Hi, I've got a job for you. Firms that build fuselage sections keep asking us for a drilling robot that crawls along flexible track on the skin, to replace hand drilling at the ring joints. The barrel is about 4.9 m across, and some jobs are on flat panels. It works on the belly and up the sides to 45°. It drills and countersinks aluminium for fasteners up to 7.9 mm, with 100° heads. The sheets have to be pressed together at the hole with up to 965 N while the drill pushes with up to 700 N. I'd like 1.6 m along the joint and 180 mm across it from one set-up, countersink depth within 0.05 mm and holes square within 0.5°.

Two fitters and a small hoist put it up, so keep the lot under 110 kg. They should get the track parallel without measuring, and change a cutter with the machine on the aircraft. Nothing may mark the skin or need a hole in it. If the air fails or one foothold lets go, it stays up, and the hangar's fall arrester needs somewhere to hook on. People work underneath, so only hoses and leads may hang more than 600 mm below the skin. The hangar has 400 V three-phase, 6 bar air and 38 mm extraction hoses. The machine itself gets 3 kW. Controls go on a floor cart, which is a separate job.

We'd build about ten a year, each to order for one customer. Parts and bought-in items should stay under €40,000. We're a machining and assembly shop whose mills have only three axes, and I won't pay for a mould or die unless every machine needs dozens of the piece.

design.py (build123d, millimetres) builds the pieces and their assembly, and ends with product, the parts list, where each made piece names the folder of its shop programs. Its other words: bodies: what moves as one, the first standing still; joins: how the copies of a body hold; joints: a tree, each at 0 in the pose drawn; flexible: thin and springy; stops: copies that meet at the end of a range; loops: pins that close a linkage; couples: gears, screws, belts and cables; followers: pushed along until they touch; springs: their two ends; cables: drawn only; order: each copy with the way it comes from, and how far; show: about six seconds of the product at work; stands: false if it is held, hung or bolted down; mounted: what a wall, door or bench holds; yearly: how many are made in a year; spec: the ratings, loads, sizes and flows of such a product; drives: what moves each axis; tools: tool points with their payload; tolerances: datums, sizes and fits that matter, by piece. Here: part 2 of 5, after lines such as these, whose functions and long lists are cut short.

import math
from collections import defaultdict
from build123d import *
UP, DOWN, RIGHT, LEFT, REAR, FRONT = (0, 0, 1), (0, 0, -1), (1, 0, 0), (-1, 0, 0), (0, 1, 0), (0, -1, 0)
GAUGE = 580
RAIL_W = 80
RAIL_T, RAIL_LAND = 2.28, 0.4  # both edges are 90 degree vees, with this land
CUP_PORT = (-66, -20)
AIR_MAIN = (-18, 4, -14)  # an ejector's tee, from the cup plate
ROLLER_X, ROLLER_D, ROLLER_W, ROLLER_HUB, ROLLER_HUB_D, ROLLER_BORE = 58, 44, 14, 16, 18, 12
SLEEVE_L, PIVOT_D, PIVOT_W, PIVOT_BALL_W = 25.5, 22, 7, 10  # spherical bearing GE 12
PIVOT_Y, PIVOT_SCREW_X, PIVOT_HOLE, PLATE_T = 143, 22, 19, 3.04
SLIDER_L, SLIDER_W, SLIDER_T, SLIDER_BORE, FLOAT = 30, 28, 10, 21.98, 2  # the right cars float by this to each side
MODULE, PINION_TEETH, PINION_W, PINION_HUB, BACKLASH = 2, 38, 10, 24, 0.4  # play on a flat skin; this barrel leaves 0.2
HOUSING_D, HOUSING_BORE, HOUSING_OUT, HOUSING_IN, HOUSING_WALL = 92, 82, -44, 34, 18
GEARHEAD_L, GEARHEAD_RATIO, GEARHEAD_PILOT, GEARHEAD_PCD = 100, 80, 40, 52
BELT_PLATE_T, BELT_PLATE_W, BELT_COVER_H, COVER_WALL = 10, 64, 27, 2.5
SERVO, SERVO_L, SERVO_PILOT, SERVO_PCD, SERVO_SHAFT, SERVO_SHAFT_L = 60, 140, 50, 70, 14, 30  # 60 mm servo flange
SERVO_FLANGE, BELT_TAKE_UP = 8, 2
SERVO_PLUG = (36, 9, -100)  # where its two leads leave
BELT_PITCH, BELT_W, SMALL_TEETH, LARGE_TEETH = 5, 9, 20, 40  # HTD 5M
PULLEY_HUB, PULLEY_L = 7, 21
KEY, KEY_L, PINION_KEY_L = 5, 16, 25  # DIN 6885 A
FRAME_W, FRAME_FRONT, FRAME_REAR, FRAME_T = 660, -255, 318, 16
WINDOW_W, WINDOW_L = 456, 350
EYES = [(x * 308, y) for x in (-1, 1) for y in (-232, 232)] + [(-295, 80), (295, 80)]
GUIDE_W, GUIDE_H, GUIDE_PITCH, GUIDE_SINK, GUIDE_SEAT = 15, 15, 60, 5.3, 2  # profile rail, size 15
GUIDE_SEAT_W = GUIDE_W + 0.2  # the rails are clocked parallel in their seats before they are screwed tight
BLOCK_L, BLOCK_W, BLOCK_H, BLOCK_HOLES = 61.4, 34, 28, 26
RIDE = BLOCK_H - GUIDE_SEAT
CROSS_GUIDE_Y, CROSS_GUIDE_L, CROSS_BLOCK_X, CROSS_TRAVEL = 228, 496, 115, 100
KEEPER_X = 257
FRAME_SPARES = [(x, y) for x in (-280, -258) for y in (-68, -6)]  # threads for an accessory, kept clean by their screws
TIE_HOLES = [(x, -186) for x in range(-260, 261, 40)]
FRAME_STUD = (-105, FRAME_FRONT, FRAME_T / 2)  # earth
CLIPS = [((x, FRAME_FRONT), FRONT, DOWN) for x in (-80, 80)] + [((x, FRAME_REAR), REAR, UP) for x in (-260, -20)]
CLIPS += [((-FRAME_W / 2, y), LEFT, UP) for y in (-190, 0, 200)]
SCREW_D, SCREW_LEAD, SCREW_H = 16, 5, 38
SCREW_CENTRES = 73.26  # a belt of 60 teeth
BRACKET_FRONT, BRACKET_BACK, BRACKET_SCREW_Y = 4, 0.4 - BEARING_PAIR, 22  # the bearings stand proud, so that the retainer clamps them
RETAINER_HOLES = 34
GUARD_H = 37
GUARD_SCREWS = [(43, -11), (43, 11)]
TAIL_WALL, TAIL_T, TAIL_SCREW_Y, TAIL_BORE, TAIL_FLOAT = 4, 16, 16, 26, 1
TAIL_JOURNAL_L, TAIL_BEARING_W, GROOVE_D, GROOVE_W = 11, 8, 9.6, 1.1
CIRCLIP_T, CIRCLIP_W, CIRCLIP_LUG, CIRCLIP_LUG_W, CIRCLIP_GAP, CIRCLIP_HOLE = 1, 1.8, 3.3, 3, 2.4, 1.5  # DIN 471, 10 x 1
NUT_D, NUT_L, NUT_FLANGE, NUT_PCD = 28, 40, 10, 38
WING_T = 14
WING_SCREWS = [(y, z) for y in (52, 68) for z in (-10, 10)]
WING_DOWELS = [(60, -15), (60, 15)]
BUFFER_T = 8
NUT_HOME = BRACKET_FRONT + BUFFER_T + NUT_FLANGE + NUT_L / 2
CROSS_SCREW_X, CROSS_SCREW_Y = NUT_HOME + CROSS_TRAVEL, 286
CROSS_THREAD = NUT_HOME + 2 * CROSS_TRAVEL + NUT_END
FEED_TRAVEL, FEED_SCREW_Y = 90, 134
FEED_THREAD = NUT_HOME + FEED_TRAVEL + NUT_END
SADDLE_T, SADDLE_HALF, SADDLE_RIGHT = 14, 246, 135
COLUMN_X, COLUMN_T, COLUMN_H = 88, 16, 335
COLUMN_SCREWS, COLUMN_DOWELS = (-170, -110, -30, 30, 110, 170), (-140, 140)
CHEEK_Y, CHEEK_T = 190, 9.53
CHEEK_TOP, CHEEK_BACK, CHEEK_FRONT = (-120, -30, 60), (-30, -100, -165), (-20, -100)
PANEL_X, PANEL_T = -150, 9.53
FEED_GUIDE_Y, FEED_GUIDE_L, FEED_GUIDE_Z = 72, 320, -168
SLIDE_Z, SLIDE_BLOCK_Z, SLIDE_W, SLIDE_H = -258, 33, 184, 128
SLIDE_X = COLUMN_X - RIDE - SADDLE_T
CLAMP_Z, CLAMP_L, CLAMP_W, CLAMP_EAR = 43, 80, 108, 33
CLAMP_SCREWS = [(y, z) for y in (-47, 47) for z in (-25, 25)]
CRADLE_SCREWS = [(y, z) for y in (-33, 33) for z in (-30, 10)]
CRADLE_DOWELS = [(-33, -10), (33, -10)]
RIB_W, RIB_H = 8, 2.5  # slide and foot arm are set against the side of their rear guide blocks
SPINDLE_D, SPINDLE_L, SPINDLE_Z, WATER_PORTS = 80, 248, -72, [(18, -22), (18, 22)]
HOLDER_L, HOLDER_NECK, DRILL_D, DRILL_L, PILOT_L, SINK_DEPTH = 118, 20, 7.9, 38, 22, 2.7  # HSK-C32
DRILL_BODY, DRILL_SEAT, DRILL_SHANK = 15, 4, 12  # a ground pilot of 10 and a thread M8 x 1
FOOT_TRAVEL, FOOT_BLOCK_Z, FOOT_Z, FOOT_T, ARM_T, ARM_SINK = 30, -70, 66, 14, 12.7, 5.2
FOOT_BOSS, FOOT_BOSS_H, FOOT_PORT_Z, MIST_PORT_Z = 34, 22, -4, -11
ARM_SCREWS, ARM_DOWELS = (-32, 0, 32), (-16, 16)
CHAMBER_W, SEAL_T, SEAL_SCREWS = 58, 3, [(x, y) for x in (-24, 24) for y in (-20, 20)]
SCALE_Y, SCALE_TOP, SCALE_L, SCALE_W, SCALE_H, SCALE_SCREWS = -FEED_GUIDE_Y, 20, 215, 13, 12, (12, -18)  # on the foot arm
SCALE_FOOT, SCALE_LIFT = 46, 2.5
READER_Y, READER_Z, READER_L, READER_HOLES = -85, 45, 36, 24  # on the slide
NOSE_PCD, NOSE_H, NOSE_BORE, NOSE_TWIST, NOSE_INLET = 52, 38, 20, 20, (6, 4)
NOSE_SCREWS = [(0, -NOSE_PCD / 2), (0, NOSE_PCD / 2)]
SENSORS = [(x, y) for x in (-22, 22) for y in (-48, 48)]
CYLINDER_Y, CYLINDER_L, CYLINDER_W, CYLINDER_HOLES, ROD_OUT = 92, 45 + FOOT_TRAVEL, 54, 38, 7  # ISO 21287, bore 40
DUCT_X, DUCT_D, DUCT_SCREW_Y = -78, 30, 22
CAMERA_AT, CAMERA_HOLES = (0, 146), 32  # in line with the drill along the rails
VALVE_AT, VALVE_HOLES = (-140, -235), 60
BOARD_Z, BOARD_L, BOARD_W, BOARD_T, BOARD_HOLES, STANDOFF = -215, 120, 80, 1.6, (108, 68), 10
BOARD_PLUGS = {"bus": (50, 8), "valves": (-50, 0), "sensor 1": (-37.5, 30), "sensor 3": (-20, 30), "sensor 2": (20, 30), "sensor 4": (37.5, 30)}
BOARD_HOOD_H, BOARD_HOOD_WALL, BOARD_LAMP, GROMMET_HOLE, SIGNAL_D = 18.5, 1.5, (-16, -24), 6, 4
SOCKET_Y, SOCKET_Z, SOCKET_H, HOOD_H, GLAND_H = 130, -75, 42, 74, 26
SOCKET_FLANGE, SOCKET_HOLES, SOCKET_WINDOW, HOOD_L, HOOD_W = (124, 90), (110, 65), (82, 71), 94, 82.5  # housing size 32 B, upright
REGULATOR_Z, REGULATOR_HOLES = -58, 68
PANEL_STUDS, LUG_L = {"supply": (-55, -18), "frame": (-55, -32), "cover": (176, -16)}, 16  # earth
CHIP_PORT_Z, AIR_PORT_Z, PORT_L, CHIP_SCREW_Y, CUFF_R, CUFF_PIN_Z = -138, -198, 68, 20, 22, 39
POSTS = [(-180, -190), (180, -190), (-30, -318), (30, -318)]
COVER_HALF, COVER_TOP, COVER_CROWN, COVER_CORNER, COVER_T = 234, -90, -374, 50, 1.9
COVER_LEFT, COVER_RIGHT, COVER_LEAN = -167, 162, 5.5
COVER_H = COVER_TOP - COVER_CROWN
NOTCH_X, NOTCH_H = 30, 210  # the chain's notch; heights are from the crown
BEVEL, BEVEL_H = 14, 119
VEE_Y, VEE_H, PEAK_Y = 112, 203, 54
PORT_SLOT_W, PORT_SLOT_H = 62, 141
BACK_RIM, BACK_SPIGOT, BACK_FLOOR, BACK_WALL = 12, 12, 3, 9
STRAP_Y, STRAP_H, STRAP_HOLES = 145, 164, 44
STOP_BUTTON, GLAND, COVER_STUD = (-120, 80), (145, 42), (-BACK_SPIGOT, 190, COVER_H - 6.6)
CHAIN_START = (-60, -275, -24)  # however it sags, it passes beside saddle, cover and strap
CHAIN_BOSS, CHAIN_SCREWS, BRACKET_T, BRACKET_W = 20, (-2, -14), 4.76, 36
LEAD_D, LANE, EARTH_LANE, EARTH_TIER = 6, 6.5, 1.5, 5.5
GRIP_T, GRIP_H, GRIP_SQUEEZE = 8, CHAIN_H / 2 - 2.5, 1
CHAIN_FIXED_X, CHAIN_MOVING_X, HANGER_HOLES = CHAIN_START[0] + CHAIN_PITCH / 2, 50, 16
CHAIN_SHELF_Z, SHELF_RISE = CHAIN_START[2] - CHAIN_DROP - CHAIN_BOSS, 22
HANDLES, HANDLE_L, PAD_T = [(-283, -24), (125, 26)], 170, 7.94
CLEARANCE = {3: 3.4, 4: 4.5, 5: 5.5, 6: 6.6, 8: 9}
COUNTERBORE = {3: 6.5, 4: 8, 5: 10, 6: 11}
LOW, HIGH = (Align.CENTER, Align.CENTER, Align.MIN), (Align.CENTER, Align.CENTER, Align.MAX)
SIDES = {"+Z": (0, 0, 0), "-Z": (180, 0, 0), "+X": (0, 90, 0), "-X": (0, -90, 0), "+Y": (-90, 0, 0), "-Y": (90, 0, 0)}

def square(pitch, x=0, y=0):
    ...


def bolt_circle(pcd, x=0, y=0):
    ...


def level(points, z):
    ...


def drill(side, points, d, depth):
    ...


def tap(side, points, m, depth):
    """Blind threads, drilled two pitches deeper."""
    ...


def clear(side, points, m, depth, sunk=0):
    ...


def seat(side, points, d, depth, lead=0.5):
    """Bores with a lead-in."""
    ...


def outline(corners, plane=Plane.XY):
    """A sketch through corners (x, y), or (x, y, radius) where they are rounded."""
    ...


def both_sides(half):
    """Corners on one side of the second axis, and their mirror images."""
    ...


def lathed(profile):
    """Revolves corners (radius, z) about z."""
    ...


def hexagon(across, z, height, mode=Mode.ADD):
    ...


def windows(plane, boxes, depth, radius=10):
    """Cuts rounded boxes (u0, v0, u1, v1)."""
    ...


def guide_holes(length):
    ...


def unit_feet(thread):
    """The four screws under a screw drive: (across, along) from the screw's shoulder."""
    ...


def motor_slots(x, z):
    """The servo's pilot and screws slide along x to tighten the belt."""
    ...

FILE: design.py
# ================================================================ made pieces: frame and screw drives
def make_frame():
    half = FRAME_W / 2
    with BuildPart() as frame:
        extrude(outline(both_sides([(half, FRAME_FRONT, 20), (half, FRAME_REAR, 30)])), FRAME_T, UP)
        windows(Plane.XY, [(-WINDOW_W / 2, -WINDOW_L / 2, WINDOW_W / 2, WINDOW_L / 2)], FRAME_T, 20)
        windows(Plane.XY, [(-285, 256, -160, 304), (-112, 256, 122, 304), (174, 256, 285, 304)], FRAME_T)
        with BuildSketch():  # seats of the cross guides
            with GridLocations(0, 2 * CROSS_GUIDE_Y, 1, 2):
                SlotCenterToCenter(2 * KEEPER_X, GUIDE_SEAT_W)
        extrude(amount=GUIDE_SEAT, mode=Mode.SUBTRACT)
        with BuildSketch():  # two slots and a sight hole under each rail
            with Locations(*[(i * x, -17) for i in (-1, 1) for x in (261, 297)]):
                SlotOverall(24, 8)
            with GridLocations(2 * 298, 0, 2, 1), Locations((0, 30)):
                Circle(14)
        extrude(amount=FRAME_T, mode=Mode.SUBTRACT)
        pivots = [(i * GAUGE / 2, j * PIVOT_Y, 0) for i in (-1, 1) for j in (-1, 1)]
        drill("-Z", pivots[:2], PIVOT_HOLE, FRAME_T)
        seat("-Z", pivots[:2], PIVOT_D, PIVOT_W)
        with BuildSketch():
            with Locations(*pivots[2:]):
                SlotCenterToCenter(2 * FLOAT, PIVOT_HOLE)
        extrude(amount=FRAME_T, mode=Mode.SUBTRACT)
        with BuildSketch():  # beds of the pivot sliders
            with Locations(*pivots[2:]):
                RectangleRounded(SLIDER_L + 2 * FLOAT, SLIDER_W, 5)
        extrude(amount=SLIDER_T, mode=Mode.SUBTRACT)
        tap("-Z", level(FRAME_SPARES, 0), 4, 9.5)
        clear("-Z", level(TIE_HOLES, 0), 4, FRAME_T)
        tap("-Z", [(x + i * PIVOT_SCREW_X, y, 0) for x, y, _ in pivots for i in (-1, 1)], 4, 11)
        for y in (-CROSS_GUIDE_Y, CROSS_GUIDE_Y):
            drill("-Z", [(x, y, 0) for x in guide_holes(CROSS_GUIDE_L)], 4, FRAME_T)
            drill("-Z", [(-KEEPER_X, y, 0), (KEEPER_X, y, 0)], 6, FRAME_T)
        drill("-Z", level(EYES, 0), 10, FRAME_T)
        clear("+Z", [(CROSS_SCREW_X - z, CROSS_SCREW_Y + y, FRAME_T) for y, z in unit_feet(CROSS_THREAD)], 6, FRAME_T, 6)
        tap("-Y", [(CHAIN_FIXED_X + i * HANGER_HOLES / 2, FRAME_FRONT, FRAME_T / 2) for i in (-1, 1)] + [FRAME_STUD], 4, 10.5)
        for (x, y), out, _ in CLIPS:
            tap({FRONT: "-Y", REAR: "+Y", LEFT: "-X"}[out], [(x, y, FRAME_T / 2)], 5, 10)
    return frame.part


def make_guide_keeper():
    with BuildPart() as keeper:  # keeps the blocks on their rail while the screw is out
        lathed([(3.3, 0), (7.25, 0), (7.25, 17), (6.25, 18), (3.3, 18)])
    return keeper.part


def make_screw_bracket():
    # z along the screw from its shoulder, x away from the plate that it stands on.
    half, thick = BELT_PLATE_W / 2, BRACKET_FRONT - BRACKET_BACK
    with BuildPart() as bracket:
        top = SCREW_CENTRES + BELT_TAKE_UP + half
        extrude(outline([(-SCREW_H, -half), (top, -half, 5), (top, half, 5), (-SCREW_H, half)], Plane.XY.offset(BRACKET_BACK)), thick, UP)
        with Locations((SCREW_CENTRES, 0, BRACKET_BACK + BELT_PLATE_T)):
            Box(SERVO + 10, 3 * half, thick, align=LOW, mode=Mode.SUBTRACT)
        Hole(21 / 2)
        seat("-Z", [(0, 0, BRACKET_BACK)], 28, -BRACKET_BACK)  # two bearings 7001
        motor_slots(SCREW_CENTRES, BRACKET_BACK)
        tap("-Z", level(square(RETAINER_HOLES), BRACKET_BACK), 4, 11)
        drill("-Z", level(GUARD_SCREWS, BRACKET_BACK), 4, BELT_PLATE_T)
        tap("-X", [(-SCREW_H, y, z) for y, z in unit_feet(0)[:2]], 6, 12)
    return bracket.part


def make_bearing_retainer():
    with BuildPart() as retainer:
        with BuildSketch():
            RectangleRounded(RETAINER_HOLES + 13, RETAINER_HOLES + 13, 6.5)
        extrude(amount=PLATE_T)
        Hole(24 / 2)
        with Locations(*square(RETAINER_HOLES)):
            Hole(CLEARANCE[4] / 2)
    return retainer.part


def make_belt_guard():
    top = SCREW_CENTRES + BELT_TAKE_UP + BELT_PLATE_W / 2
    lean = math.asin((LARGE_TEETH - SMALL_TEETH) * BELT_PITCH / (2 * math.pi * SCREW_CENTRES))
    with BuildPart() as guard:
        for inset, height, mode in ((0, GUARD_H, Mode.ADD), (2, GUARD_H - 2, Mode.SUBTRACT)):
            r = SCREW_H - 1 - inset
            flank = [(x, (r - x * math.sin(lean)) / math.cos(lean)) for x in (SCREW_CENTRES, r * math.sin(lean))]
            with BuildSketch():
                Circle(r)
                Polygon(*flank, *[(x, -y) for x, y in flank[::-1]], align=None)  # the flanks leave the round parallel to the belt
                with Locations((top / 2, 0)):
                    RectangleRounded(top - 2 * inset, BELT_PLATE_W - 2 * inset, 5 - inset)
            extrude(amount=height, mode=mode)
        with Locations(*GUARD_SCREWS):
            Cylinder(4.5, GUARD_H, align=LOW)
            Hole(CLEARANCE[4] / 2)
    return guard.part


def make_tail_block():
    with BuildPart() as block:
        extrude(outline([(-SCREW_H, -23), (20, -23, 12), (20, 23, 12), (-SCREW_H, 23)], Plane.XY.offset(-TAIL_WALL)), TAIL_T, UP)
        Hole(19 / 2)
        seat("+Z", [(0, 0, TAIL_T - TAIL_WALL)], TAIL_BORE, TAIL_T - TAIL_WALL + TAIL_FLOAT)  # 26 H7, in which bearing 6000 floats
        tap("-X", [(-SCREW_H, y, z) for y, z in unit_feet(0)[2:]], 6, 12)
    return block.part


def make_nut_housing():
    wing = RIDE + SADDLE_T - SCREW_H
    with BuildPart() as housing:
        corners = [(-21, -21, 5), (21, -21, 5), (21, 21, 3), (wing + WING_T, 28, 8.5), (wing + WING_T, 75), (wing, 75), (wing, 21, 8.5), (-21, 21, 5)]
        extrude(outline(corners), NUT_L / 2, both=True)
        seat("-Z", [(0, 0, -NUT_L / 2)], NUT_D, NUT_L)
        tap("-Z", level(bolt_circle(NUT_PCD), -NUT_L / 2), 5, 12)
        clear("+X", [(wing + WING_T, y, z) for y, z in WING_SCREWS], 5, WING_T)
        drill("+X", [(wing + WING_T, y, z) for y, z in WING_DOWELS], 5, WING_T)
    return housing.part


def make_buffer_ring():
    with BuildPart() as ring:
        Cylinder(NUT_D / 2, BUFFER_T, align=LOW)
        Hole(SCREW_D / 2 + 1)
    return ring.part


def angle_bracket(leg, rise, flange, holes):
    """A bent strip: the flange's upper face is z = 0 and runs to -y; the leg's outer face is y = 0, with its screws at rise."""
    t = BRACKET_T
    with BuildPart() as bracket:
        extrude(outline([(0, leg), (0, -t, 2 * t), (-flange, -t), (-flange, 0), (-t, 0, t), (-t, leg)], Plane.YZ), BRACKET_W / 2, both=True)
        clear("+Y", [(i * HANGER_HOLES / 2, 0, rise) for i in (-1, 1)], 4, t)
        clear("+Z", [(0, y, 0) for y in holes], 4, t)
    return bracket.part


HANGER_RISE = FRAME_T / 2 + RIDE + SADDLE_T - CHAIN_START[2] - CHAIN_BOSS - BRACKET_T
HANGER = (HANGER_RISE + 7, HANGER_RISE, 42, [CHAIN_START[1] + y - FRAME_FRONT for y in CHAIN_SCREWS])
SHELF = (SHELF_RISE + 8, SHELF_RISE, 102, [CHAIN_START[1] + y + CHEEK_Y + CHEEK_T / 2 for y in CHAIN_SCREWS])


def make_chain_hanger():
    return angle_bracket(*HANGER)


def make_cable_clamp():
    # A pair of them, squeezed by the crossbars of each chain end, takes the pull off the leads; the air tubes pass beside them.
    low, left, right, notch = LEAD_D / 2 - GRIP_SQUEEZE, -3.5 * LANE, 2.5 * LANE, EARTH_LANE * LANE
    with BuildPart() as pad:
        extrude(outline([(left, low), (right, low), (right, GRIP_H), (left, GRIP_H)]), GRIP_T, UP)
        with BuildSketch():  # for the earth lead
            with Locations((notch, 0)):
                SlotCenterToCenter(2 * EARTH_TIER, 2.4, rotation=90)
        extrude(amount=GRIP_T, mode=Mode.SUBTRACT)
    return pad.part


def make_chain_shelf():
    return angle_bracket(*SHELF)


# ================================================================ made pieces: head
SADDLE_BLOCKS = [(i * CROSS_BLOCK_X, j * CROSS_GUIDE_Y) for j in (-1, 1) for i in (-1, 1)]
SLIDE_BLOCKS = [(i * FEED_GUIDE_Y, j * SLIDE_BLOCK_Z) for i in (-1, 1) for j in (-1, 1)]


def block_holes(blocks):
    return [hole for block in blocks for hole in square(BLOCK_HOLES, *block)]


def guide_rib(x, low, high):
    with Locations((x, FEED_GUIDE_Y - BLOCK_W / 2, low)):
        Box(RIB_H, RIB_W, high - low, align=(Align.MIN, Align.MAX, Align.MIN))


def socket_holes(y):
    return [(y + j * SOCKET_HOLES[1] / 2, SOCKET_Z + i * SOCKET_HOLES[0] / 2) for i in (-1, 1) for j in (-1, 1)]


def make_saddle():
    back, middle = COLUMN_X + COLUMN_T, COLUMN_X + COLUMN_T / 2
    with BuildPart() as saddle:
        half = [(PANEL_X - PANEL_T, 198), (-135, SADDLE_HALF, 5), (SADDLE_RIGHT, SADDLE_HALF, 5), (SADDLE_RIGHT, 200, 10), (back, 170, 20)]
        extrude(outline([*half, *[(c[0], -c[1], *c[2:]) for c in half[::-1]]]), SADDLE_T, UP)
        windows(Plane.XY, [(-135, -64, 72, 64), (-135, 124, -30, 174), (30, 124, 72, 174), (-135, -174, 72, -124), (-135, 76, -36, 112), (-135, -112, -36, -76)], SADDLE_T)
        clear("-Z", level(block_holes(SADDLE_BLOCKS), 0), 4, SADDLE_T, 2.5)
        drill("-Z", [(z, CROSS_SCREW_Y - y, 0) for y, z in WING_SCREWS + WING_DOWELS], 5, SADDLE_T)
        clear("-Z", [(middle, y, 0) for y in COLUMN_SCREWS], 6, SADDLE_T)
        drill("-Z", [(middle, y, 0) for y in COLUMN_DOWELS], 5, SADDLE_T)
        clear("-Z", [(x, i * CHEEK_Y, 0) for x in CHEEK_TOP for i in (-1, 1)], 5, SADDLE_T)
        for y in (-CYLINDER_Y, CYLINDER_Y):
            drill("-Z", [(0, y, 0)], 20, SADDLE_T)
            clear("-Z", level(square(CYLINDER_HOLES, 0, y), 0), 6, SADDLE_T)
        drill("-Z", [(*CAMERA_AT, 0)], 31, SADDLE_T)
        clear("-Z", level(square(CAMERA_HOLES, *CAMERA_AT), 0), 4, SADDLE_T)
    return saddle.part


def make_column():
    # Its guide face is x = 0.
    edge = CHEEK_Y + 7
    with BuildPart() as column:
        extrude(outline(both_sides([(edge, 0), (edge, -205, 20), (168, -COLUMN_H, 15)]), Plane.YZ), COLUMN_T, RIGHT)
        windows(Plane.YZ, [(-42, -155, 42, -30), (-172, -185, -98, -30), (98, -108, 172, -30), (98, -280, 160, -156)], COLUMN_T)
        windows(Plane.YZ, [(-42, -298, 42, -172)], COLUMN_T - 3)  # its floor shuts the board in from behind
        with BuildSketch(Plane.YZ):  # seats of the feed guides
            with GridLocations(2 * FEED_GUIDE_Y, 0, 2, 1):
                Rectangle(GUIDE_SEAT_W, 3 * COLUMN_H)
        extrude(amount=GUIDE_SEAT, mode=Mode.SUBTRACT)
        drill("-X", [(0, i * FEED_GUIDE_Y, FEED_GUIDE_Z + z) for i in (-1, 1) for z in guide_holes(FEED_GUIDE_L)], 4, COLUMN_T)
        clear("+X", [(COLUMN_T, FEED_SCREW_Y + y, SLIDE_Z - NUT_HOME + z) for y, z in unit_feet(FEED_THREAD)], 6, COLUMN_T)
        clear("+X", [(COLUMN_T, i * CHEEK_Y, z) for i in (-1, 1) for z in CHEEK_BACK], 5, COLUMN_T)
        drill("-X", [(0, y, z) for y, z in POSTS], 8, COLUMN_T)
        drill("-X", [(0, VALVE_AT[0], VALVE_AT[1] + i * VALVE_HOLES / 2) for i in (-1, 1)], 4, COLUMN_T)
        tap("+X", [(COLUMN_T, i * BOARD_HOLES[0] / 2, BOARD_Z + j * BOARD_HOLES[1] / 2) for i in (-1, 1) for j in (-1, 1)], 3, 8)
        tap("+Z", [(COLUMN_T / 2, y, 0) for y in COLUMN_SCREWS], 6, 13)
        drill("+Z", [(COLUMN_T / 2, y, 0) for y in COLUMN_DOWELS], 5, 18)
    return column.part


def make_cheek():
    with BuildPart() as cheek:
        extrude(outline([(PANEL_X, 0), (COLUMN_X, 0), (COLUMN_X, -178), (20, -178, 20), (PANEL_X, -118)], Plane.XZ), CHEEK_T / 2, both=True)
        extrude(outline([(PANEL_X + 20, -20, 12), (COLUMN_X - 20, -20, 12), (COLUMN_X - 20, -120, 12), (-40, -120, 30), (PANEL_X + 20, -100, 12)], Plane.XZ), CHEEK_T, both=True, mode=Mode.SUBTRACT)
        tap("+Z", [(x, 0, 0) for x in CHEEK_TOP], 5, 13)
        tap("+X", [(COLUMN_X, 0, z) for z in CHEEK_BACK], 5, 12)
        tap("-X", [(PANEL_X, 0, z) for z in CHEEK_FRONT], 5, 12)
        drill("+Y", [(CHAIN_MOVING_X + i * HANGER_HOLES / 2, CHEEK_T / 2, CHAIN_SHELF_Z + SHELF_RISE) for i in (-1, 1)], 4, CHEEK_T)
    return cheek.part


def make_connector_panel():
    # Its inner face is x = 0.
    with BuildPart() as panel:
        extrude(outline(both_sides([(CHEEK_Y + 8, -0.5, 2), (CHEEK_Y + 8, -140, 8), (46, -140, 20), (40, -232, 20)]), Plane.YZ), PANEL_T, LEFT)
        high, wide = (size / 2 for size in SOCKET_WINDOW)
        windows(Plane.YZ, [(y - wide, SOCKET_Z - high, y + wide, SOCKET_Z + high) for y in (-SOCKET_Y, SOCKET_Y)], -PANEL_T, 5)
        for y in (-SOCKET_Y, SOCKET_Y):
            drill("+X", [(0, *hole) for hole in socket_holes(y)], 5, PANEL_T)
        drill("+X", [(0, 0, REGULATOR_Z)], 53, PANEL_T)
        clear("+X", [(0, i * REGULATOR_HOLES / 2, REGULATOR_Z) for i in (-1, 1)], 4, PANEL_T)
        drill("+X", [(0, 0, CHIP_PORT_Z)], DUCT_D, PANEL_T)
        clear("+X", [(0, i * CHIP_SCREW_Y, CHIP_PORT_Z) for i in (-1, 1)], 4, PANEL_T)
        clear("+X", [(0, i * CHEEK_Y, z) for i in (-1, 1) for z in CHEEK_FRONT], 5, PANEL_T)
        drill("+X", [(0, 0, AIR_PORT_Z)], 20, PANEL_T)
        drill("+X", [(0, *stud) for stud in PANEL_STUDS.values()], 4, PANEL_T)
    return panel.part


def make_slide():
    # Its face toward the spindle is x = 0.
    with BuildPart() as slide:
        with BuildSketch(Plane.YZ):
            RectangleRounded(SLIDE_W, SLIDE_H, 5)
        extrude(amount=SADDLE_T)
        windows(Plane.YZ, [(-42, -50, 42, -2)], SADDLE_T)
        clear("-X", [(0, *hole) for hole in block_holes(SLIDE_BLOCKS)], 4, SADDLE_T, 6.5)
        drill("-X", [(0, FEED_SCREW_Y - y, z) for y, z in WING_SCREWS + WING_DOWELS], 5, SADDLE_T)
        clear("-X", [(0, y, CLAMP_Z + z) for y, z in CRADLE_SCREWS], 6, SADDLE_T)
        drill("-X", [(0, y, CLAMP_Z + z) for y, z in CRADLE_DOWELS], 5, SADDLE_T)
        tap("-X", [(0, READER_Y, READER_Z + i * READER_HOLES / 2) for i in (-1, 1)], 4, 9)
        guide_rib(SADDLE_T, -SLIDE_H / 2, SLIDE_H / 2)
    return slide.part


def make_spindle_cradle():
    with BuildPart() as cradle:
        half = CLAMP_W / 2
        extrude(outline([(1, -half), (22, -half), (SLIDE_X, -42), (SLIDE_X, 42), (22, half), (1, half)]), CLAMP_L / 2, both=True)
        Hole(SPINDLE_D / 2)
        tap("-X", [(1, y, z) for y, z in CLAMP_SCREWS], 6, 13)
        tap("+X", [(SLIDE_X, y, z) for y, z in CRADLE_SCREWS], 6, 13)
        drill("+X", [(SLIDE_X, y, z) for y, z in CRADLE_DOWELS], 5, 12)
    return cradle.part


def make_spindle_cap():
    with BuildPart() as cap:  # 2 mm short of the cradle, so that its screws squeeze the spindle
        half = CLAMP_W / 2
        extrude(outline([(-1, -half), (-CLAMP_EAR, -half), (-CLAMP_EAR, -37, 8.5), (-49, -20, 20), (-49, 20, 20), (-CLAMP_EAR, 37, 8.5), (-CLAMP_EAR, half), (-1, half)]), CLAMP_L / 2, both=True)
        Hole(SPINDLE_D / 2)
        clear("+X", [(-1, y, z) for y, z in CLAMP_SCREWS], 6, CLAMP_EAR)
    return cap.part


def make_foot_arm():
    # Its face on the guide blocks is x = 0, their middle z = 0.
    top = FOOT_Z - FOOT_BLOCK_Z
    with BuildPart() as arm:
        extrude(outline(both_sides([(44, top), (44, 34, 15), (SLIDE_W / 2, 24, 5), (SLIDE_W / 2, -26, 5)]), Plane.YZ), ARM_T, LEFT)
        windows(Plane.YZ, [(-22, 0, 22, top - 30)], -ARM_T)
        clear("-X", [(-ARM_T, *hole) for hole in block_holes([(-FEED_GUIDE_Y, 0), (FEED_GUIDE_Y, 0)])], 4, ARM_T, ARM_SINK)
        tap("+Z", [(-ARM_T / 2, y, top) for y in ARM_SCREWS], 6, 13)
        drill("+Z", [(-ARM_T / 2, y, top) for y in ARM_DOWELS], 5, 12)
        tap("-X", [(-ARM_T, SCALE_Y, z) for z in SCALE_SCREWS], 4, 9)
        guide_rib(0, -26, 20)
    return arm.part


def make_foot_plate():
    back = COLUMN_X - RIDE
    with BuildPart() as plate:
        half = [(-FOOT_BOSS, 60, 8), (-12, CYLINDER_Y + 12, 8), (12, CYLINDER_Y + 12, 8), (back, 48, 8)]
        extrude(outline([*half, *[(c[0], -c[1], c[2]) for c in half[::-1]]]), FOOT_T, UP)
        with BuildSketch():  # the chip chamber
            RectangleRounded(2 * FOOT_BOSS, CHAMBER_W, 2)
        extrude(amount=-FOOT_BOSS_H)
        seat("+Z", [(0, 0, FOOT_T)], 35, FOOT_T + FOOT_BOSS_H)
        drill("-X", [(-FOOT_BOSS, 0, FOOT_PORT_Z)], 24, FOOT_BOSS)
        tap("-X", [(-FOOT_BOSS, i * DUCT_SCREW_Y, FOOT_PORT_Z) for i in (-1, 1)], 4, 9)
        drill("+Y", [(0, CHAMBER_W / 2, MIST_PORT_Z)], 5, CHAMBER_W / 2)  # oil mist, onto the cutter
        tap("-Z", level(SEAL_SCREWS, -FOOT_BOSS_H), 4, 10.5)
        tap("+Z", level(NOSE_SCREWS, FOOT_T), 4, 9)
        drill("+Z", [(back - ARM_T / 2, y, FOOT_T) for y in ARM_DOWELS], 5, FOOT_T)
        drill("+Z", level(SENSORS, FOOT_T), 12, FOOT_T)
        clear("+Z", [(0, -CYLINDER_Y, FOOT_T), (0, CYLINDER_Y, FOOT_T)] + [(back - ARM_T / 2, y, FOOT_T) for y in ARM_SCREWS], 6, FOOT_T)
    return plate.part


def make_chip_seal():
    with BuildPart() as seal:  # shuts the chamber round the holder's neck, so that the air is drawn through the nose
        with BuildSketch():
            RectangleRounded(2 * FOOT_BOSS - 2, CHAMBER_W - 2, 4)
        extrude(amount=SEAL_T)
        Hole(HOLDER_NECK / 2 + 0.5)
        with Locations(*SEAL_SCREWS):
            Hole(CLEARANCE[4] / 2)
    return seal.part


def nose_blank():
    r = NOSE_BORE / 2
    with BuildPart() as blank:
        outside = [(15, -3), (16.98, -3), (17.48, -2.5), (17.48, 0), (32, 0), (32, 5), (20, 5), (20, NOSE_H - 14), (r + 4, NOSE_H)]
        lathed([*outside, (r, NOSE_H), (r, NOSE_H - 4), (15, NOSE_H - 12)])
    return blank.part


def nose_keyholes():
    with BuildSketch() as keyholes:
        for angle in (-90, 90):
            SlotArc(Edge.make_circle(NOSE_PCD / 2, start_angle=angle, end_angle=angle + NOSE_TWIST), CLEARANCE[4])
        with PolarLocations(NOSE_PCD / 2, 2, 90 + NOSE_TWIST):
            Circle(COUNTERBORE[4] / 2)
    return keyholes.sketch


def make_nose():
    # To change the cutter on the aircraft: slacken two screws, twist the nose off, feed 42 forward, break the cutter loose with two spanners, and unscrew it at 34.
    with BuildPart() as nose:
        add(nose_blank())
        extrude(nose_keyholes(), 5, UP, mode=Mode.SUBTRACT)
        with Locations((0, 0, NOSE_H)), PolarLocations(NOSE_BORE / 2, 4):  # air inlets
            Box(NOSE_BORE, *NOSE_INLET, align=HIGH, mode=Mode.SUBTRACT)
    return nose.part


def hexagon_rod(length):
    """Hexagon bar 13 with an M8 stud at z = 0 and an M6 thread in its far end."""
    with BuildPart() as rod:
        hexagon(13, 0, length)
        lathed([(0, -12), (3.2, -12), (4, -11.2), (4, -3), (3.1, -3), (3.1, 0), (0, 0)])
        tap("+Z", [(0, 0, length)], 6, 14)
    return rod.part


PUSH_ROD_L = FOOT_Z - ROD_OUT
POST_L = COVER_RIGHT + BACK_RIM - BACK_FLOOR - COLUMN_X - COLUMN_T


def make_push_rod():
    return hexagon_rod(PUSH_ROD_L)


def make_cover_post():
    return hexagon_rod(POST_L)


def elbow(corners, radius, outside, inside):
    """A tube in the xz plane that starts at the origin along x."""
    with BuildPart() as tube:
        with BuildLine(Plane.XZ) as path:
            FilletPolyline(*corners, radius=radius)
        with BuildSketch(Plane.YZ):
            Circle(outside / 2)
            Circle(inside / 2, mode=Mode.SUBTRACT)
        sweep(path=path.wire())
    return tube.part


def make_chip_tube():
    with BuildPart() as tube:  # rides with the foot and slides in the duct
        add(elbow([(0, 0), (DUCT_X + FOOT_BOSS, 0), (DUCT_X + FOOT_BOSS, -125)], 30, DUCT_D, 25))
        with BuildSketch(Plane.YZ):
            RectangleRounded(2 * DUCT_SCREW_Y + 12, 34, 6)
            Circle(25 / 2, mode=Mode.SUBTRACT)
        extrude(amount=-5)
        clear("+X", [(0, i * DUCT_SCREW_Y, 0) for i in (-1, 1)], 4, 5)
    return tube.part


def make_chip_duct():
    reach = DUCT_X - PANEL_X
    with BuildPart() as duct:
        add(elbow([(0, 0), (reach, 0), (reach, 66)], 40, DUCT_D, 25))
        with Locations((reach, 0, 66)):  # the sleeve that the foot's tube slides in
            Cone(DUCT_D / 2, DUCT_D / 2 + 3, 5, align=LOW)
            Cone(25 / 2, DUCT_D / 2 + 0.5, 5, align=LOW, mode=Mode.SUBTRACT)
        with BuildSketch(Plane.XY.offset(71)):
            with Locations((reach, 0)):
                Circle(DUCT_D / 2 + 3)
                Circle(DUCT_D / 2 + 0.5, mode=Mode.SUBTRACT)
        extrude(amount=44)
        with BuildSketch(Plane.YZ):
            RectangleRounded(2 * CHIP_SCREW_Y + 14, 38, 8)
            Circle(25 / 2, mode=Mode.SUBTRACT)
        extrude(amount=4)
        clear("-X", [(0, i * CHIP_SCREW_Y, 0) for i in (-1, 1)], 4, 4)
    return duct.part


def chip_coupling_blank():
    with BuildPart() as blank:  # spigot for a 38 mm extraction hose
        lathed([(15, 0), (25, 0), (25, 30), (CUFF_R, 33), (CUFF_R, 44), (19, 44), (19, PORT_L - 1), (18, PORT_L), (15, PORT_L)])
    return blank.part


def make_chip_coupling():
    with BuildPart() as coupling:
        add(chip_coupling_blank())
        tap("-Z", [(0, i * CHIP_SCREW_Y, 0) for i in (-1, 1)], 4, 9)
        for side, x in (("-X", -CUFF_R), ("+X", CUFF_R)):  # bayonet pins for the hose's cuff
            drill(side, [(x, 0, CUFF_PIN_Z)], 4, 4.8)
    return coupling.part


def air_coupling_blank():
    with BuildPart() as blank:  # M20 x 1.5 into the panel; G1/8 inside for the elbow, G3/8 outside for the supply hose
        outside = [(9, -13), (10, -12), (10, -3), (8.9, -3), (8.9, 0), (25, 0), (25, 36), (22, 39), (18, 39), (18, 47), (11.5, 47), (11.5, PORT_L - 1), (10.5, PORT_L)]
        lathed([*outside, (8.33, PORT_L), (8.33, PORT_L - 12), (7.75, PORT_L - 12), (7.75, 9.2), (4.4, 8), (4.4, -4), (4.865, -4), (4.865, -13)])
    return blank.part


def make_air_coupling():
    with BuildPart() as coupling:
        add(air_coupling_blank())
        with BuildSketch(Plane.XY.offset(39)):  # hexagon, 30 across
            Circle(20)
            RegularPolygon(15, 6, major_radius=False, mode=Mode.SUBTRACT)
        extrude(amount=8, mode=Mode.SUBTRACT)
    return coupling.part


def make_io_board():
    with BuildPart() as board:
        Box(BOARD_L, BOARD_W, BOARD_T, align=LOW)
        with GridLocations(*BOARD_HOLES, 2, 2):
            Hole(3.2 / 2)
    return board.part


def make_board_hood():
    # From the board's top; its skirt reaches down to the column and keeps chips out.
    wall, skirt = BOARD_HOOD_WALL, STANDOFF + BOARD_T - 0.3
    with BuildPart() as hood:
        for inset, mode in ((0, Mode.ADD), (wall, Mode.SUBTRACT)):
            with BuildSketch(Plane.XY.offset(-skirt)):
                RectangleRounded(BOARD_L + 6 - 2 * inset, BOARD_W + 6 - 2 * inset, 3 - inset)
            extrude(amount=skirt + BOARD_HOOD_H - inset, mode=mode)
        with GridLocations(*BOARD_HOLES, 2, 2):
            Cylinder(3.5, BOARD_HOOD_H, align=LOW)
            Hole(CLEARANCE[3] / 2)
        drill("+Z", level(BOARD_PLUGS.values(), BOARD_HOOD_H), GROMMET_HOLE, wall)
        drill("+Z", [(*BOARD_LAMP, BOARD_HOOD_H)], 3, wall)  # sight hole for the board's lamp
    return hood.part


# ================================================================ made pieces: cover (z = 0 at its crown)
def cover_section(inset, top, plane):
    half, corner = COVER_HALF - inset, COVER_CORNER - inset
    return outline(both_sides([(half, top), (half, inset, corner)]), plane)


def cover_edge(height):
    """x of the leaning end face."""
    return COVER_LEFT - height * math.tan(math.radians(COVER_LEAN))


STRAP_SCREWS = {
    "-Z": [(i * STRAP_Y + j * STRAP_HOLES / 2, 0) for i in (-1, 1) for j in (-1, 1)],
    "-Y": [(-COVER_HALF, STRAP_H + j * STRAP_HOLES / 2) for j in (-1, 1)],
    "+Y": [(COVER_HALF, STRAP_H + j * STRAP_HOLES / 2) for j in (-1, 1)],
}


def make_cover_wrap():
    with BuildPart() as wrap:
        end = Plane.YZ.offset(COVER_RIGHT - 0.3)
        extrude(cover_section(0, COVER_H, end), 400, LEFT)
        extrude(cover_section(COVER_T, COVER_H, end), 400, LEFT, mode=Mode.SUBTRACT)
        lean = [(cover_edge(0), 0), (cover_edge(BEVEL_H), BEVEL_H), (cover_edge(BEVEL_H) + BEVEL, BEVEL_H), (cover_edge(COVER_H) + BEVEL, COVER_H)]
        extrude(outline([*lean, (-300, COVER_H), (-300, 0)], Plane.XZ), COVER_HALF + 1, both=True, mode=Mode.SUBTRACT)
        windows(Plane.XZ.offset(COVER_HALF - 5), [(NOTCH_X, NOTCH_H, 300, 400)], 10, 4)
        for side, holes in STRAP_SCREWS.items():
            drill(side, [(COVER_RIGHT - BACK_SPIGOT / 2, *hole) for hole in holes], 5, COVER_T)
    return wrap.part


SLANT = 1 / math.cos(math.radians(COVER_LEAN))
END_BEND = COVER_HALF - BEVEL - 2 * COVER_T * math.tan(math.radians(22.5))  # where the bevel's bend begins
END_FLANGE = 16.7  # flat length of the bevel
END_HALF = COVER_HALF - COVER_T - 0.1
END_FOOT = COVER_T * SLANT + 0.1
END_RELIEF = [(END_HALF, END_FOOT, COVER_CORNER - COVER_T + 0.3), (END_HALF, BEVEL_H * SLANT - 2), (END_BEND - 2, BEVEL_H * SLANT - 2), (END_BEND - 2, BEVEL_H * SLANT)]
END_TOP = COVER_H * SLANT - 2
END_VEE = [(END_BEND - 8, END_TOP), (VEE_Y, VEE_H * SLANT, 3), (PEAK_Y, END_TOP), (PORT_SLOT_W / 2, END_TOP), (PORT_SLOT_W / 2, PORT_SLOT_H * SLANT, PORT_SLOT_W / 2 - 1)]


def make_cover_end():
    # Flat in x and y, outside face down; the two bevels fold up by 45 degrees.
    t, turn = COVER_T, math.radians(45)
    with BuildPart() as end:
        extrude(outline(both_sides([*END_RELIEF, (END_BEND, BEVEL_H * SLANT), (END_BEND, END_TOP), *END_VEE])), t, UP)
        knee, run = COVER_HALF - BEVEL, END_FLANGE + COVER_HALF - BEVEL - END_BEND
        tip = (knee + run * math.cos(turn), run * math.sin(turn))
        bevel = [(END_BEND - 1, 0), (knee, 0, 2 * t), tip, (tip[0] - t * math.sin(turn), tip[1] + t * math.cos(turn)), (knee - t * math.tan(turn / 2), t, t), (END_BEND - 1, t)]
        for side in (-1, 1):
            extrude(outline([(side * c[0], *c[1:]) for c in bevel], Plane.XZ.offset(-END_TOP)), END_TOP - BEVEL_H * SLANT, FRONT)
    return end.part


def make_back_plate():
    # The wrap's edge lies at x = 0.
    def section(inset, x):
        half, corner = COVER_HALF - inset, COVER_CORNER - inset
        corners = [(half, COVER_H - inset, 9), (half, inset, corner), (-half, inset, corner), (-half, NOTCH_H - inset / 3, 9), (70 - half, COVER_H - inset, 9)]
        return outline(corners, Plane.YZ.offset(x))

    spigot = COVER_T + 0.2
    with BuildPart() as plate:
        extrude(section(0, 0), BACK_RIM, RIGHT)
        extrude(section(spigot, 0), BACK_SPIGOT, LEFT)
        extrude(section(spigot + BACK_WALL, BACK_RIM - BACK_FLOOR), BACK_RIM + BACK_SPIGOT, LEFT, mode=Mode.SUBTRACT)
        clear("+X", [(BACK_RIM, y, z - COVER_CROWN) for y, z in POSTS], 6, BACK_FLOOR)
        drill("+X", [(BACK_RIM, *STOP_BUTTON)], 22.3, BACK_FLOOR)  # IEC 60947-5-1, D22
        drill("+X", [(BACK_RIM, *GLAND)], 12.2, BACK_FLOOR)
        tap("-X", [COVER_STUD], 4, 10.5)
        for side, holes in STRAP_SCREWS.items():
            drill(side, [(-BACK_SPIGOT / 2, *hole) for hole in holes], 4, spigot + BACK_WALL + 1)
    return plate.part


def make_cover_strap():
    with BuildPart() as strap:
        with BuildSketch():
            with Locations((4, 0)):
                RectangleRounded(24, STRAP_HOLES + 20, 3)
        extrude(amount=PLATE_T)
        with GridLocations(0, STRAP_HOLES, 1, 2):
            Hole(CLEARANCE[4] / 2)
    return strap.part


# ================================================================ bought pieces
def cap_screw(m, length):
    head, key = {3: (5.5, 2.5), 4: (7, 3), 5: (8.5, 4), 6: (10, 5), 8: (13, 6)}[m]
    with BuildPart() as screw:
        lathed([(0, -length), (m / 2, -length), (m / 2, 0), (head / 2, 0), (head / 2, 0.9 * m), (0.45 * head, m), (0, m)])
        hexagon(key, m, -0.55 * m, Mode.SUBTRACT)
    return screw.part


def button_screw(m, length):
    with BuildPart() as screw:
        lathed([(0, -length), (m / 2, -length), (m / 2, 0), (0.95 * m, 0), (0.86 * m, 0.25 * m), (0.45 * m, 0.55 * m), (0, 0.55 * m)])
        hexagon({4: 2.5, 5: 3, 6: 4}[m], 0.55 * m, -0.33 * m, Mode.SUBTRACT)
    return screw.part


def make_set_screw():
    with BuildPart() as screw:
        Cylinder(2, 6, align=HIGH)
        hexagon(2, 0, -2, Mode.SUBTRACT)
    return screw.part


def shoulder_screw(length):
    with BuildPart() as screw:
        lathed([(0, -9.5), (2.5, -9.5), (2.5, -2.4), (1.93, -2.4), (1.93, 0), (2.98, 0), (2.98, length), (5, length), (5, length + 4.5), (0, length + 4.5)])
        hexagon(3, length + 4.5, -2.4, Mode.SUBTRACT)
    return screw.part


def dowel(d, length, bore=0):
    with BuildPart() as pin:
        Cylinder(d / 2, length, align=LOW)
        chamfer(pin.edges().filter_by(GeomType.CIRCLE), min(d / 10, 0.5))
        if bore:
            Hole(bore / 2)
    return pin.part


def ring(bore, outside, width):
    with BuildPart() as part:
        Cylinder(outside / 2, width, align=LOW)
        Hole(bore / 2)
    return part.part


def nut(d, across, height):
    with BuildPart() as part:
        hexagon(across, 0, height)
        Hole(d / 2)
    return part.part


def make_lock_nut():
    with BuildPart() as part:
        hexagon(8, 0, 4.7)
        Cylinder(3.5, 6.2, align=LOW)
        Hole(5 / 2)
    return part.part

def make_circlip():
    inner, across = GROOVE_D / 2, (CIRCLIP_GAP + CIRCLIP_LUG_W) / 2
    with BuildPart() as circlip:
        with BuildSketch() as flat:
            with Locations((0, 0.2 * CIRCLIP_W)):  # off centre: the ring thins toward its lugs
                Circle(inner + 0.8 * CIRCLIP_W)
            with Locations((0, -0.6 * inner)), GridLocations(2 * across, 0, 2, 1):
                Rectangle(CIRCLIP_LUG_W, inner + CIRCLIP_LUG, align=(Align.CENTER, Align.MAX))
            Circle(inner + CIRCLIP_LUG, mode=Mode.INTERSECT)
            Circle(inner, mode=Mode.SUBTRACT)
            Rectangle(CIRCLIP_GAP, inner + 2 * CIRCLIP_LUG, align=(Align.CENTER, Align.MAX), mode=Mode.SUBTRACT)
            fillet(flat.vertices(), 0.15 * CIRCLIP_W)
            with Locations((0, -math.sqrt((inner + CIRCLIP_LUG - CIRCLIP_HOLE) ** 2 - across**2))), GridLocations(2 * across, 0, 2, 1):
                Circle(CIRCLIP_HOLE / 2, mode=Mode.SUBTRACT)
        extrude(amount=CIRCLIP_T)
    return circlip.part


def feather_key(length):
    with BuildPart() as key:
        with BuildSketch(Plane.YZ):
            SlotOverall(length - 0.1, KEY - 0.02, rotation=90)
        extrude(amount=KEY)
    return key.part


def make_eye_bolt():
    with BuildPart() as bolt:
        lathed([(0, -17), (5, -17), (5, 0), (12.5, 0), (12.5, 4), (9, 9), (0, 9)])
        with Locations((0, 0, 23)):
            Torus(17.5, 5, rotation=(0, 90, 0))
    return bolt.part


def make_roller():
    root = ROLLER_X - (RAIL_W + RAIL_LAND) / 2 - 0.03  # a 90 degree groove that bears on both flanks of the rail's vee
    rim, half, hub = ROLLER_D / 2, ROLLER_W / 2, ROLLER_HUB_D / 2 + 0.05
    side = [(rim, rim - root), (rim, half - 1.5), (rim - 1.5, half), (15, half), (15, half - 0.6), (hub, half - 0.6), (hub, 4.05), (12.05, 4.05)]
    with BuildPart() as roller:
        lathed([(root, 0), *side, *[(r, -z) for r, z in side[::-1]]])
    return roller.part


def make_roller_hub():
    side = [(12, 4), (ROLLER_HUB_D / 2, 4), (ROLLER_HUB_D / 2, ROLLER_HUB / 2), (ROLLER_BORE / 2, ROLLER_HUB / 2)]
    with BuildPart() as hub:
        lathed([*side, *[(r, -z) for r, z in side[::-1]]])
    return hub.part


def make_ejector():
    # It stands on its M5 stud; the cartridge leans up to the tee on the air main.
    tee = Vector(AIR_MAIN[0] - CUP_PORT[0], CUP_PORT[1] - AIR_MAIN[1], -AIR_MAIN[2])
    low, high = Vector(0, 0, 9), Vector(28, tee.Y, 18)
    with BuildPart() as unit:
        Cylinder(2.5, 4, align=HIGH)
        hexagon(9, 0, 13.5)
        Cylinder(2.5, 16.5, align=LOW)  # the button that vents the cup
        with Locations(Plane(low, (high - low).cross(Vector(UP)), high - low)):
            Cylinder(3.8, (high - low).length + 2, align=LOW)
            with Locations((0, 0, 14)):
                Box(10, 8, 13, align=LOW)
        with Locations(Plane(high, z_dir=tee - high)):
            Cylinder(2.5, (tee - high).length, align=LOW)
        with Locations(Location(tee, (90, 0, 0))):
            Cylinder(5.5, 14)
            Cylinder(4, 14, mode=Mode.SUBTRACT)
    return unit.part


def make_vacuum_switch():
    with BuildPart() as switch:
        Cylinder(2.5, 4, align=HIGH)
        hexagon(9, 0, 4)
        lathed([(0, 4), (7, 4), (7, 18), (6, 19), (0, 19)])
        drill("+Y", [(0, 7, -AIR_MAIN[2])], SIGNAL_D, 14)  # the rail's lead plugs in at one side and out at the other
    return switch.part


def make_pressure_switch():
    with BuildPart() as switch:
        lathed([(0, -6), (3.5, -6), (4, -5.5), (4, 0), (5, 0), (5, 31), (3.5, 34), (0, 34)])
    return switch.part


def make_track_plug():
    with BuildPart() as plug:  # M12, IEC 61076-2-101
        lathed([(0, 0), (5.5, 0), (5.5, 8), (7.5, 8), (7.5, 30), (4, 44), (0, 44)])
    return plug.part


def make_end_buffer():
    with BuildPart() as buffer:
        lathed([(0, -18), (3, -18), (3, 0), (10, 0), (10, 15, 2), (0, 15)])
    return buffer.part


def make_handle():
    with BuildPart() as handle:
        with BuildLine(Plane.XZ) as bow:
            FilletPolyline((-HANDLE_L / 2, 0), (-HANDLE_L / 2, 36), (HANDLE_L / 2, 36), (HANDLE_L / 2, 0), radius=24)
        with BuildSketch():
            with Locations((-HANDLE_L / 2, 0)):
                RectangleRounded(18, 25, 7)
        sweep(path=bow.wire())
        clear("+Z", [(-HANDLE_L / 2, 0, 50), (HANDLE_L / 2, 0, 50)], 6, 50, 34)
    return handle.part


def chamfered_square(size, corner, z, height):
    half = size / 2
    extrude(outline(both_sides([(half - corner, -half), (half, corner - half), (half, half - corner), (half - corner, half)]), Plane.XY.offset(z)), height, UP)


def make_servo_case():
    with BuildPart() as case:
        chamfered_square(SERVO, 2.5, -SERVO_FLANGE, SERVO_FLANGE)
        chamfered_square(SERVO - 1, 10, -78, 78 - SERVO_FLANGE)  # stator
        chamfered_square(SERVO, 11, -120, 42)  # brake
        lathed([(0, -SERVO_L), (25, -SERVO_L), (29, 4 - SERVO_L), (29, -120), (0, -120)])  # encoder
        Cylinder(SERVO_PILOT / 2, 3, align=LOW)
        x, y, z = SERVO_PLUG
        with Locations((x, -y, z), (x, y, z)):  # keyed plugs: power with brake, and encoder
            Box(13, 14, 19, align=HIGH)
        clear("+Z", level(bolt_circle(SERVO_PCD), 0), 5, SERVO_FLANGE)
        drill("+Z", level(bolt_circle(SERVO_PCD), -SERVO_FLANGE), 9.5, SERVO_L)  # flutes for the screws and their key
        drill("+Z", [(0, 0, 3)], SERVO_SHAFT + 0.06, 20)
        drill("+Z", [(0, 0, -15)], 30.1, 60.1)
    return case.part


def make_servo_rotor():
    r = SERVO_SHAFT / 2 - 0.005
    with BuildPart() as rotor:
        lathed([(0, -75.05), (15, -75.05), (15, -15.05), (r, -15.05), (r, SERVO_SHAFT_L - 0.5), (r - 0.5, SERVO_SHAFT_L), (0, SERVO_SHAFT_L)])
        with Locations((SERVO_SHAFT / 2, 0, 11)):
            Box(2, SERVO_SHAFT, 30, align=LOW, mode=Mode.SUBTRACT)
    return rotor.part


def make_gearhead_case():
    with BuildPart() as case:
        chamfered_square(SERVO, 4, 0, GEARHEAD_L - 14)
        chamfered_square(SERVO, 2.5, GEARHEAD_L - 14, 14)
        Cylinder(GEARHEAD_PILOT / 2 - 0.01, 3, align=HIGH)
        drill("-Z", level(bolt_circle(GEARHEAD_PCD), 0), 5, 10)
        drill("+Z", level(bolt_circle(SERVO_PCD), GEARHEAD_L), 5, 11)
        drill("+Z", [(0, 0, GEARHEAD_L)], SERVO_PILOT, 3)
        drill("+Z", [(0, 0, GEARHEAD_L)], 24.06, 30)
        drill("-Z", [(0, 0, -3)], 17.06, 20)
        drill("-Z", [(0, 0, 10)], 40.1, 62)
    return case.part


def make_gearhead_output():
    shoulder, tip, r = PINION_HUB - HOUSING_IN, 0.5 - PINION_W / 2 - HOUSING_IN, SERVO_SHAFT / 2 - 0.005
    with BuildPart() as shaft:
        lathed([(0, tip), (r, tip), (r, shoulder), (8.5, shoulder), (8.5, 10.05), (20, 10.05), (20, 60), (0, 60)])
        with BuildSketch(Plane.YZ.offset(SERVO_SHAFT / 2 - 3)):
            with Locations((0, (shoulder + tip) / 2)):
                SlotOverall(PINION_KEY_L, KEY, rotation=90)
        extrude(amount=KEY, mode=Mode.SUBTRACT)
        drill("-Z", [(0, 0, tip)], 5, 13)
    return shaft.part


def make_gearhead_input():
    with BuildPart() as hub:
        lathed([(0, 60.05), (20, 60.05), (20, 71.95), (12, 71.95), (12, GEARHEAD_L - 3.5), (7, GEARHEAD_L - 3.5), (7, GEARHEAD_L - 23), (0, GEARHEAD_L - 23)])
        with Locations((SERVO_SHAFT / 2, 0, GEARHEAD_L)):
            Box(4.6, KEY, 23, align=HIGH, mode=Mode.SUBTRACT)
    return hub.part


def pulley(teeth, bore):
    r = teeth * BELT_PITCH / (2 * math.pi) - 0.572
    groove = outline([(0.3, 1.63), (-2.16, 1.52, 1.48), (-2.16, -1.52, 1.48), (0.3, -1.63)])
    with BuildPart() as wheel:
        with BuildSketch(Plane.XY.offset(PULLEY_HUB)):
            Circle(r)
            with PolarLocations(r, teeth):
                add(groove, mode=Mode.SUBTRACT)
        extrude(amount=PULLEY_L - PULLEY_HUB)
        with Locations((0, 0, PULLEY_HUB), (0, 0, PULLEY_L - 1.5)):
            Cylinder(r + 2.3, 1.5, align=LOW)
        Cylinder(12, PULLEY_HUB, align=LOW)
        Hole(bore / 2)
        drill("+X", [(12, 0, PULLEY_HUB / 2)], 4, 12)
    return wheel.part


def belt(first, second, centres):
    """A toothed belt round a pulley at the origin and one at x = centres."""
    r1, r2 = (n * BELT_PITCH / (2 * math.pi) for n in (first, second))
    lean = math.asin((r1 - r2) / centres)

    def loop(h):
        top1, top2 = ((x + (r + h) * math.sin(lean), (r + h) * math.cos(lean)) for x, r in ((0, r1), (centres, r2)))
        with BuildSketch() as sketch:
            with BuildLine():
                Line(top1, top2)
                ThreePointArc(top2, (centres + r2 + h, 0), (top2[0], -top2[1]))
                Line((top2[0], -top2[1]), (top1[0], -top1[1]))
                ThreePointArc((top1[0], -top1[1]), (-r1 - h, 0), top1)
            make_face()
        return sketch.sketch

    with BuildPart() as band:  # drawn from its back to the land between its teeth
        extrude(loop(1.17), BELT_W / 2, both=True)
        extrude(loop(-0.572), BELT_W / 2, both=True, mode=Mode.SUBTRACT)
    return band.part


def make_pivot_ball():
    with BuildPart() as ball:
        Sphere(9)
        Box(20, 20, PIVOT_BALL_W, mode=Mode.INTERSECT)
        Hole(6)
    return ball.part


def make_pivot_ring():
    with BuildPart() as race:
        Cylinder(PIVOT_D / 2, PIVOT_W)
        Sphere(9.02, mode=Mode.SUBTRACT)
    return race.part


def guide_section(play):
    w, n, h = GUIDE_W / 2 + play, 5.5 + play, GUIDE_H
    return outline(both_sides([(w, -play), (w, 0.45 * h), (n, 0.58 * h), (n, 0.68 * h), (w, 0.8 * h), (w, 0.95 * h + play), (w - 0.05 * h, h + play)]), Plane.YZ)


def guide(length):
    with BuildPart() as rail:
        extrude(guide_section(0), length / 2, both=True)
        with Locations(*[(x, 0, GUIDE_H) for x in guide_holes(length)]):
            CounterBoreHole(4.5 / 2, 7.5 / 2, GUIDE_SINK)
    return rail.part


def make_guide_block():
    with BuildPart() as block:
        with Locations((0, 0, 4.3)):
            Box(39.4, BLOCK_W, BLOCK_H - 4.3, align=LOW)
            Box(BLOCK_L, BLOCK_W - 1, BLOCK_H - 5.5, align=LOW)
        extrude(guide_section(0.05), BLOCK_L, both=True, mode=Mode.SUBTRACT)
        drill("+Z", level(square(BLOCK_HOLES), BLOCK_H), 4, 5)
    return block.part


def ball_screw(thread):
    with BuildPart() as screw:
        fixed = [(0, -48), (4.995, -48), (4.995, -26), (6, -26), (6, 0), (SCREW_D / 2, 0)]
        r, groove, end = 5.005, thread + TAIL_BEARING_W, thread + TAIL_JOURNAL_L
        floating = [(r, thread), (r, groove), (GROOVE_D / 2, groove), (GROOVE_D / 2, groove + GROOVE_W), (r, groove + GROOVE_W), (r, end), (0, end)]
        lathed([*fixed, (SCREW_D / 2, thread - 1), (7, thread), *floating])
        with Locations((5, 0, -38)):
            Box(2, 10, 12, align=HIGH, mode=Mode.SUBTRACT)
    return screw.part


def make_ball_nut():
    with BuildPart() as part:
        with BuildSketch():
            Circle(24)
            Rectangle(48, 40, mode=Mode.INTERSECT)
        extrude(amount=-NUT_FLANGE)
        with Locations(*bolt_circle(NUT_PCD), (NUT_PCD / 2, 0), (-NUT_PCD / 2, 0)):
            Hole(5.5 / 2)
        Cylinder(NUT_D / 2 - 0.01, NUT_L, align=LOW)
        Hole(SCREW_D / 2 + 0.2)
    return part.part


def make_cylinder_body():
    # Its front face is z = 0.
    with BuildPart() as body:
        with BuildSketch():
            RectangleRounded(CYLINDER_W, CYLINDER_W, 4.7)
        extrude(amount=-CYLINDER_L)
        drill("+Z", level(square(CYLINDER_HOLES), 0), 6, 12)
        drill("+Z", level(square(CYLINDER_HOLES), 0), 5.1, CYLINDER_L)
        drill("+Y", [(0, CYLINDER_W / 2, z) for z in (-8.2, 8.2 - CYLINDER_L)], 9.73, 7.5)
        drill("+Z", [(0, 0, 0)], 12.1, 20)
        drill("+Z", [(0, 0, -17)], 40.1, FOOT_TRAVEL + 10)
    return body.part


def make_cylinder_rod():
    with BuildPart() as rod:
        lathed([(0, -27 - FOOT_TRAVEL), (20, -27 - FOOT_TRAVEL), (20, -17 - FOOT_TRAVEL), (6, -17 - FOOT_TRAVEL), (6, ROD_OUT), (4, ROD_OUT), (4, ROD_OUT - 14), (0, ROD_OUT - 14)])
    return rod.part


def air_elbow(thread, stud, across, body, height, reach, tube):
    with BuildPart() as fitting:
        Cylinder(thread / 2, stud, align=HIGH)
        hexagon(across, 0, 4.5)
        Cylinder(across / 2 - 0.3, height, align=LOW)
        with Locations(Location((-body / 2, 0, height), SIDES["+X"])):
            Cylinder(body / 2, reach + body / 2, align=LOW)
        drill("+X", [(reach, 0, height)], tube, reach + 1)
        drill("-Z", [(0, 0, -stud)], tube * 0.6, stud + height)
    return fitting.part


def make_spindle_case():
    with BuildPart() as case:
        r = SPINDLE_D / 2
        lathed([(20.05, -4), (28, -4), (28, -24), (r - 2, -24), (r, -26), (r, 3 - SPINDLE_L), (r - 3, -SPINDLE_L), (0, -SPINDLE_L), (0, -200.05), (24.05, -200.05), (24.05, -39.95), (20.05, -39.95)])
        with Locations((-12, 0, -SPINDLE_L)):  # angled plug
            Box(36, 24, 24, align=HIGH)
        drill("-Z", level(WATER_PORTS, -SPINDLE_L), 9.73, 8)  # G1/8, to the water jacket
    return case.part


def make_spindle_rotor():
    with BuildPart() as rotor:  # HSK-C32 socket
        lathed([(12, 0), (20, 0), (20, -40), (24, -40), (24, -200), (0, -200), (0, -17), (11.15, -17)])
    return rotor.part


def spanner_flats(z):
    with Locations((-DRILL_BODY / 2, 0, z), (DRILL_BODY / 2, 0, z)):
        Box(2, DRILL_BODY, 5, mode=Mode.SUBTRACT)


def make_tool_holder():
    neck, tip = HOLDER_NECK / 2, DRILL_BODY / 2
    socket = [(5, HOLDER_L), (5, HOLDER_L - DRILL_SEAT - 0.5), (4, HOLDER_L - DRILL_SEAT - 0.5), (4, HOLDER_L - DRILL_SHANK - 2), (0, HOLDER_L - DRILL_SHANK - 2)]
    with BuildPart() as holder:
        lathed([(0, -16), (11.2, -16), (12, 0), (16, 0), (16, 20), (neck, 22), (neck, HOLDER_L - 32), (tip, HOLDER_L - 28), (tip, HOLDER_L), *socket])
        spanner_flats(HOLDER_L - 4)
    return holder.part


def make_drill():
    r, body = DRILL_D / 2, DRILL_BODY / 2
    shank = [(0, -DRILL_SHANK), (4, -DRILL_SHANK), (4, -DRILL_SEAT), (4.995, -DRILL_SEAT), (4.995, 0)]
    with BuildPart() as cutter:  # drill and 100 degree countersink in one
        lathed([*shank, (body, 0), (body, DRILL_L - PILOT_L - 3), (r, DRILL_L - PILOT_L), (r, DRILL_L - 2), (0, DRILL_L)])
        spanner_flats(4)
        with Locations((0, 0, DRILL_L)):
            with PolarLocations(5.5, 2), Locations((0, 2.5)):
                Box(9, 5, 29, align=HIGH, mode=Mode.SUBTRACT)
    return cutter.part


def make_depth_scale():
    # From the foot arm's face; its tail hangs over the slide.
    with BuildPart() as scale_bar:
        with Locations((-SCALE_H / 2, 0, SCALE_TOP)):
            Box(SCALE_H, SCALE_W, SCALE_L, align=HIGH)
        with Locations((0, 0, SCALE_TOP - SCALE_FOOT)):
            Box(2 * SCALE_LIFT, SCALE_W, SCALE_L, align=HIGH, mode=Mode.SUBTRACT)
        clear("+X", [(0, 0, z) for z in SCALE_SCREWS], 4, SCALE_H)
    return scale_bar.part


def make_depth_reader():
    with BuildPart() as reader:  # 0.5 from the scale's side
        with Locations((-SCALE_H / 2, 0)):
            Box(SCALE_H, 2 * (SCALE_Y - READER_Y) - SCALE_W - 1, READER_L)
        clear("+X", [(0, 0, i * READER_HOLES / 2) for i in (-1, 1)], 4, SCALE_H)
    return reader.part


def make_distance_sensor():
    with BuildPart() as sensor:
        lathed([(0, FOOT_T + 4), (6, FOOT_T + 4), (6, -26), (4, -30), (0, -30)])
    return sensor.part


def make_camera():
    with BuildPart() as camera:
        with BuildSketch():
            RectangleRounded(42, 42, 4)
        extrude(amount=-36)
        lathed([(0, 0), (15, 0), (15, 34), (12, 34), (12, 31), (0, 31)])
        drill("+Z", level(square(CAMERA_HOLES), 0), 4, 8)
    return camera.part


def make_valve_block():
    with BuildPart() as block:
        Box(VALVE_HOLES + 12, 60, 16, align=LOW)
        with Locations((0, 0, 16)), GridLocations(20, 0, 2, 1):
            Box(18, 74, 28, align=LOW)
        with GridLocations(VALVE_HOLES, 0, 2, 1):
            Hole(CLEARANCE[4] / 2)
    return block.part
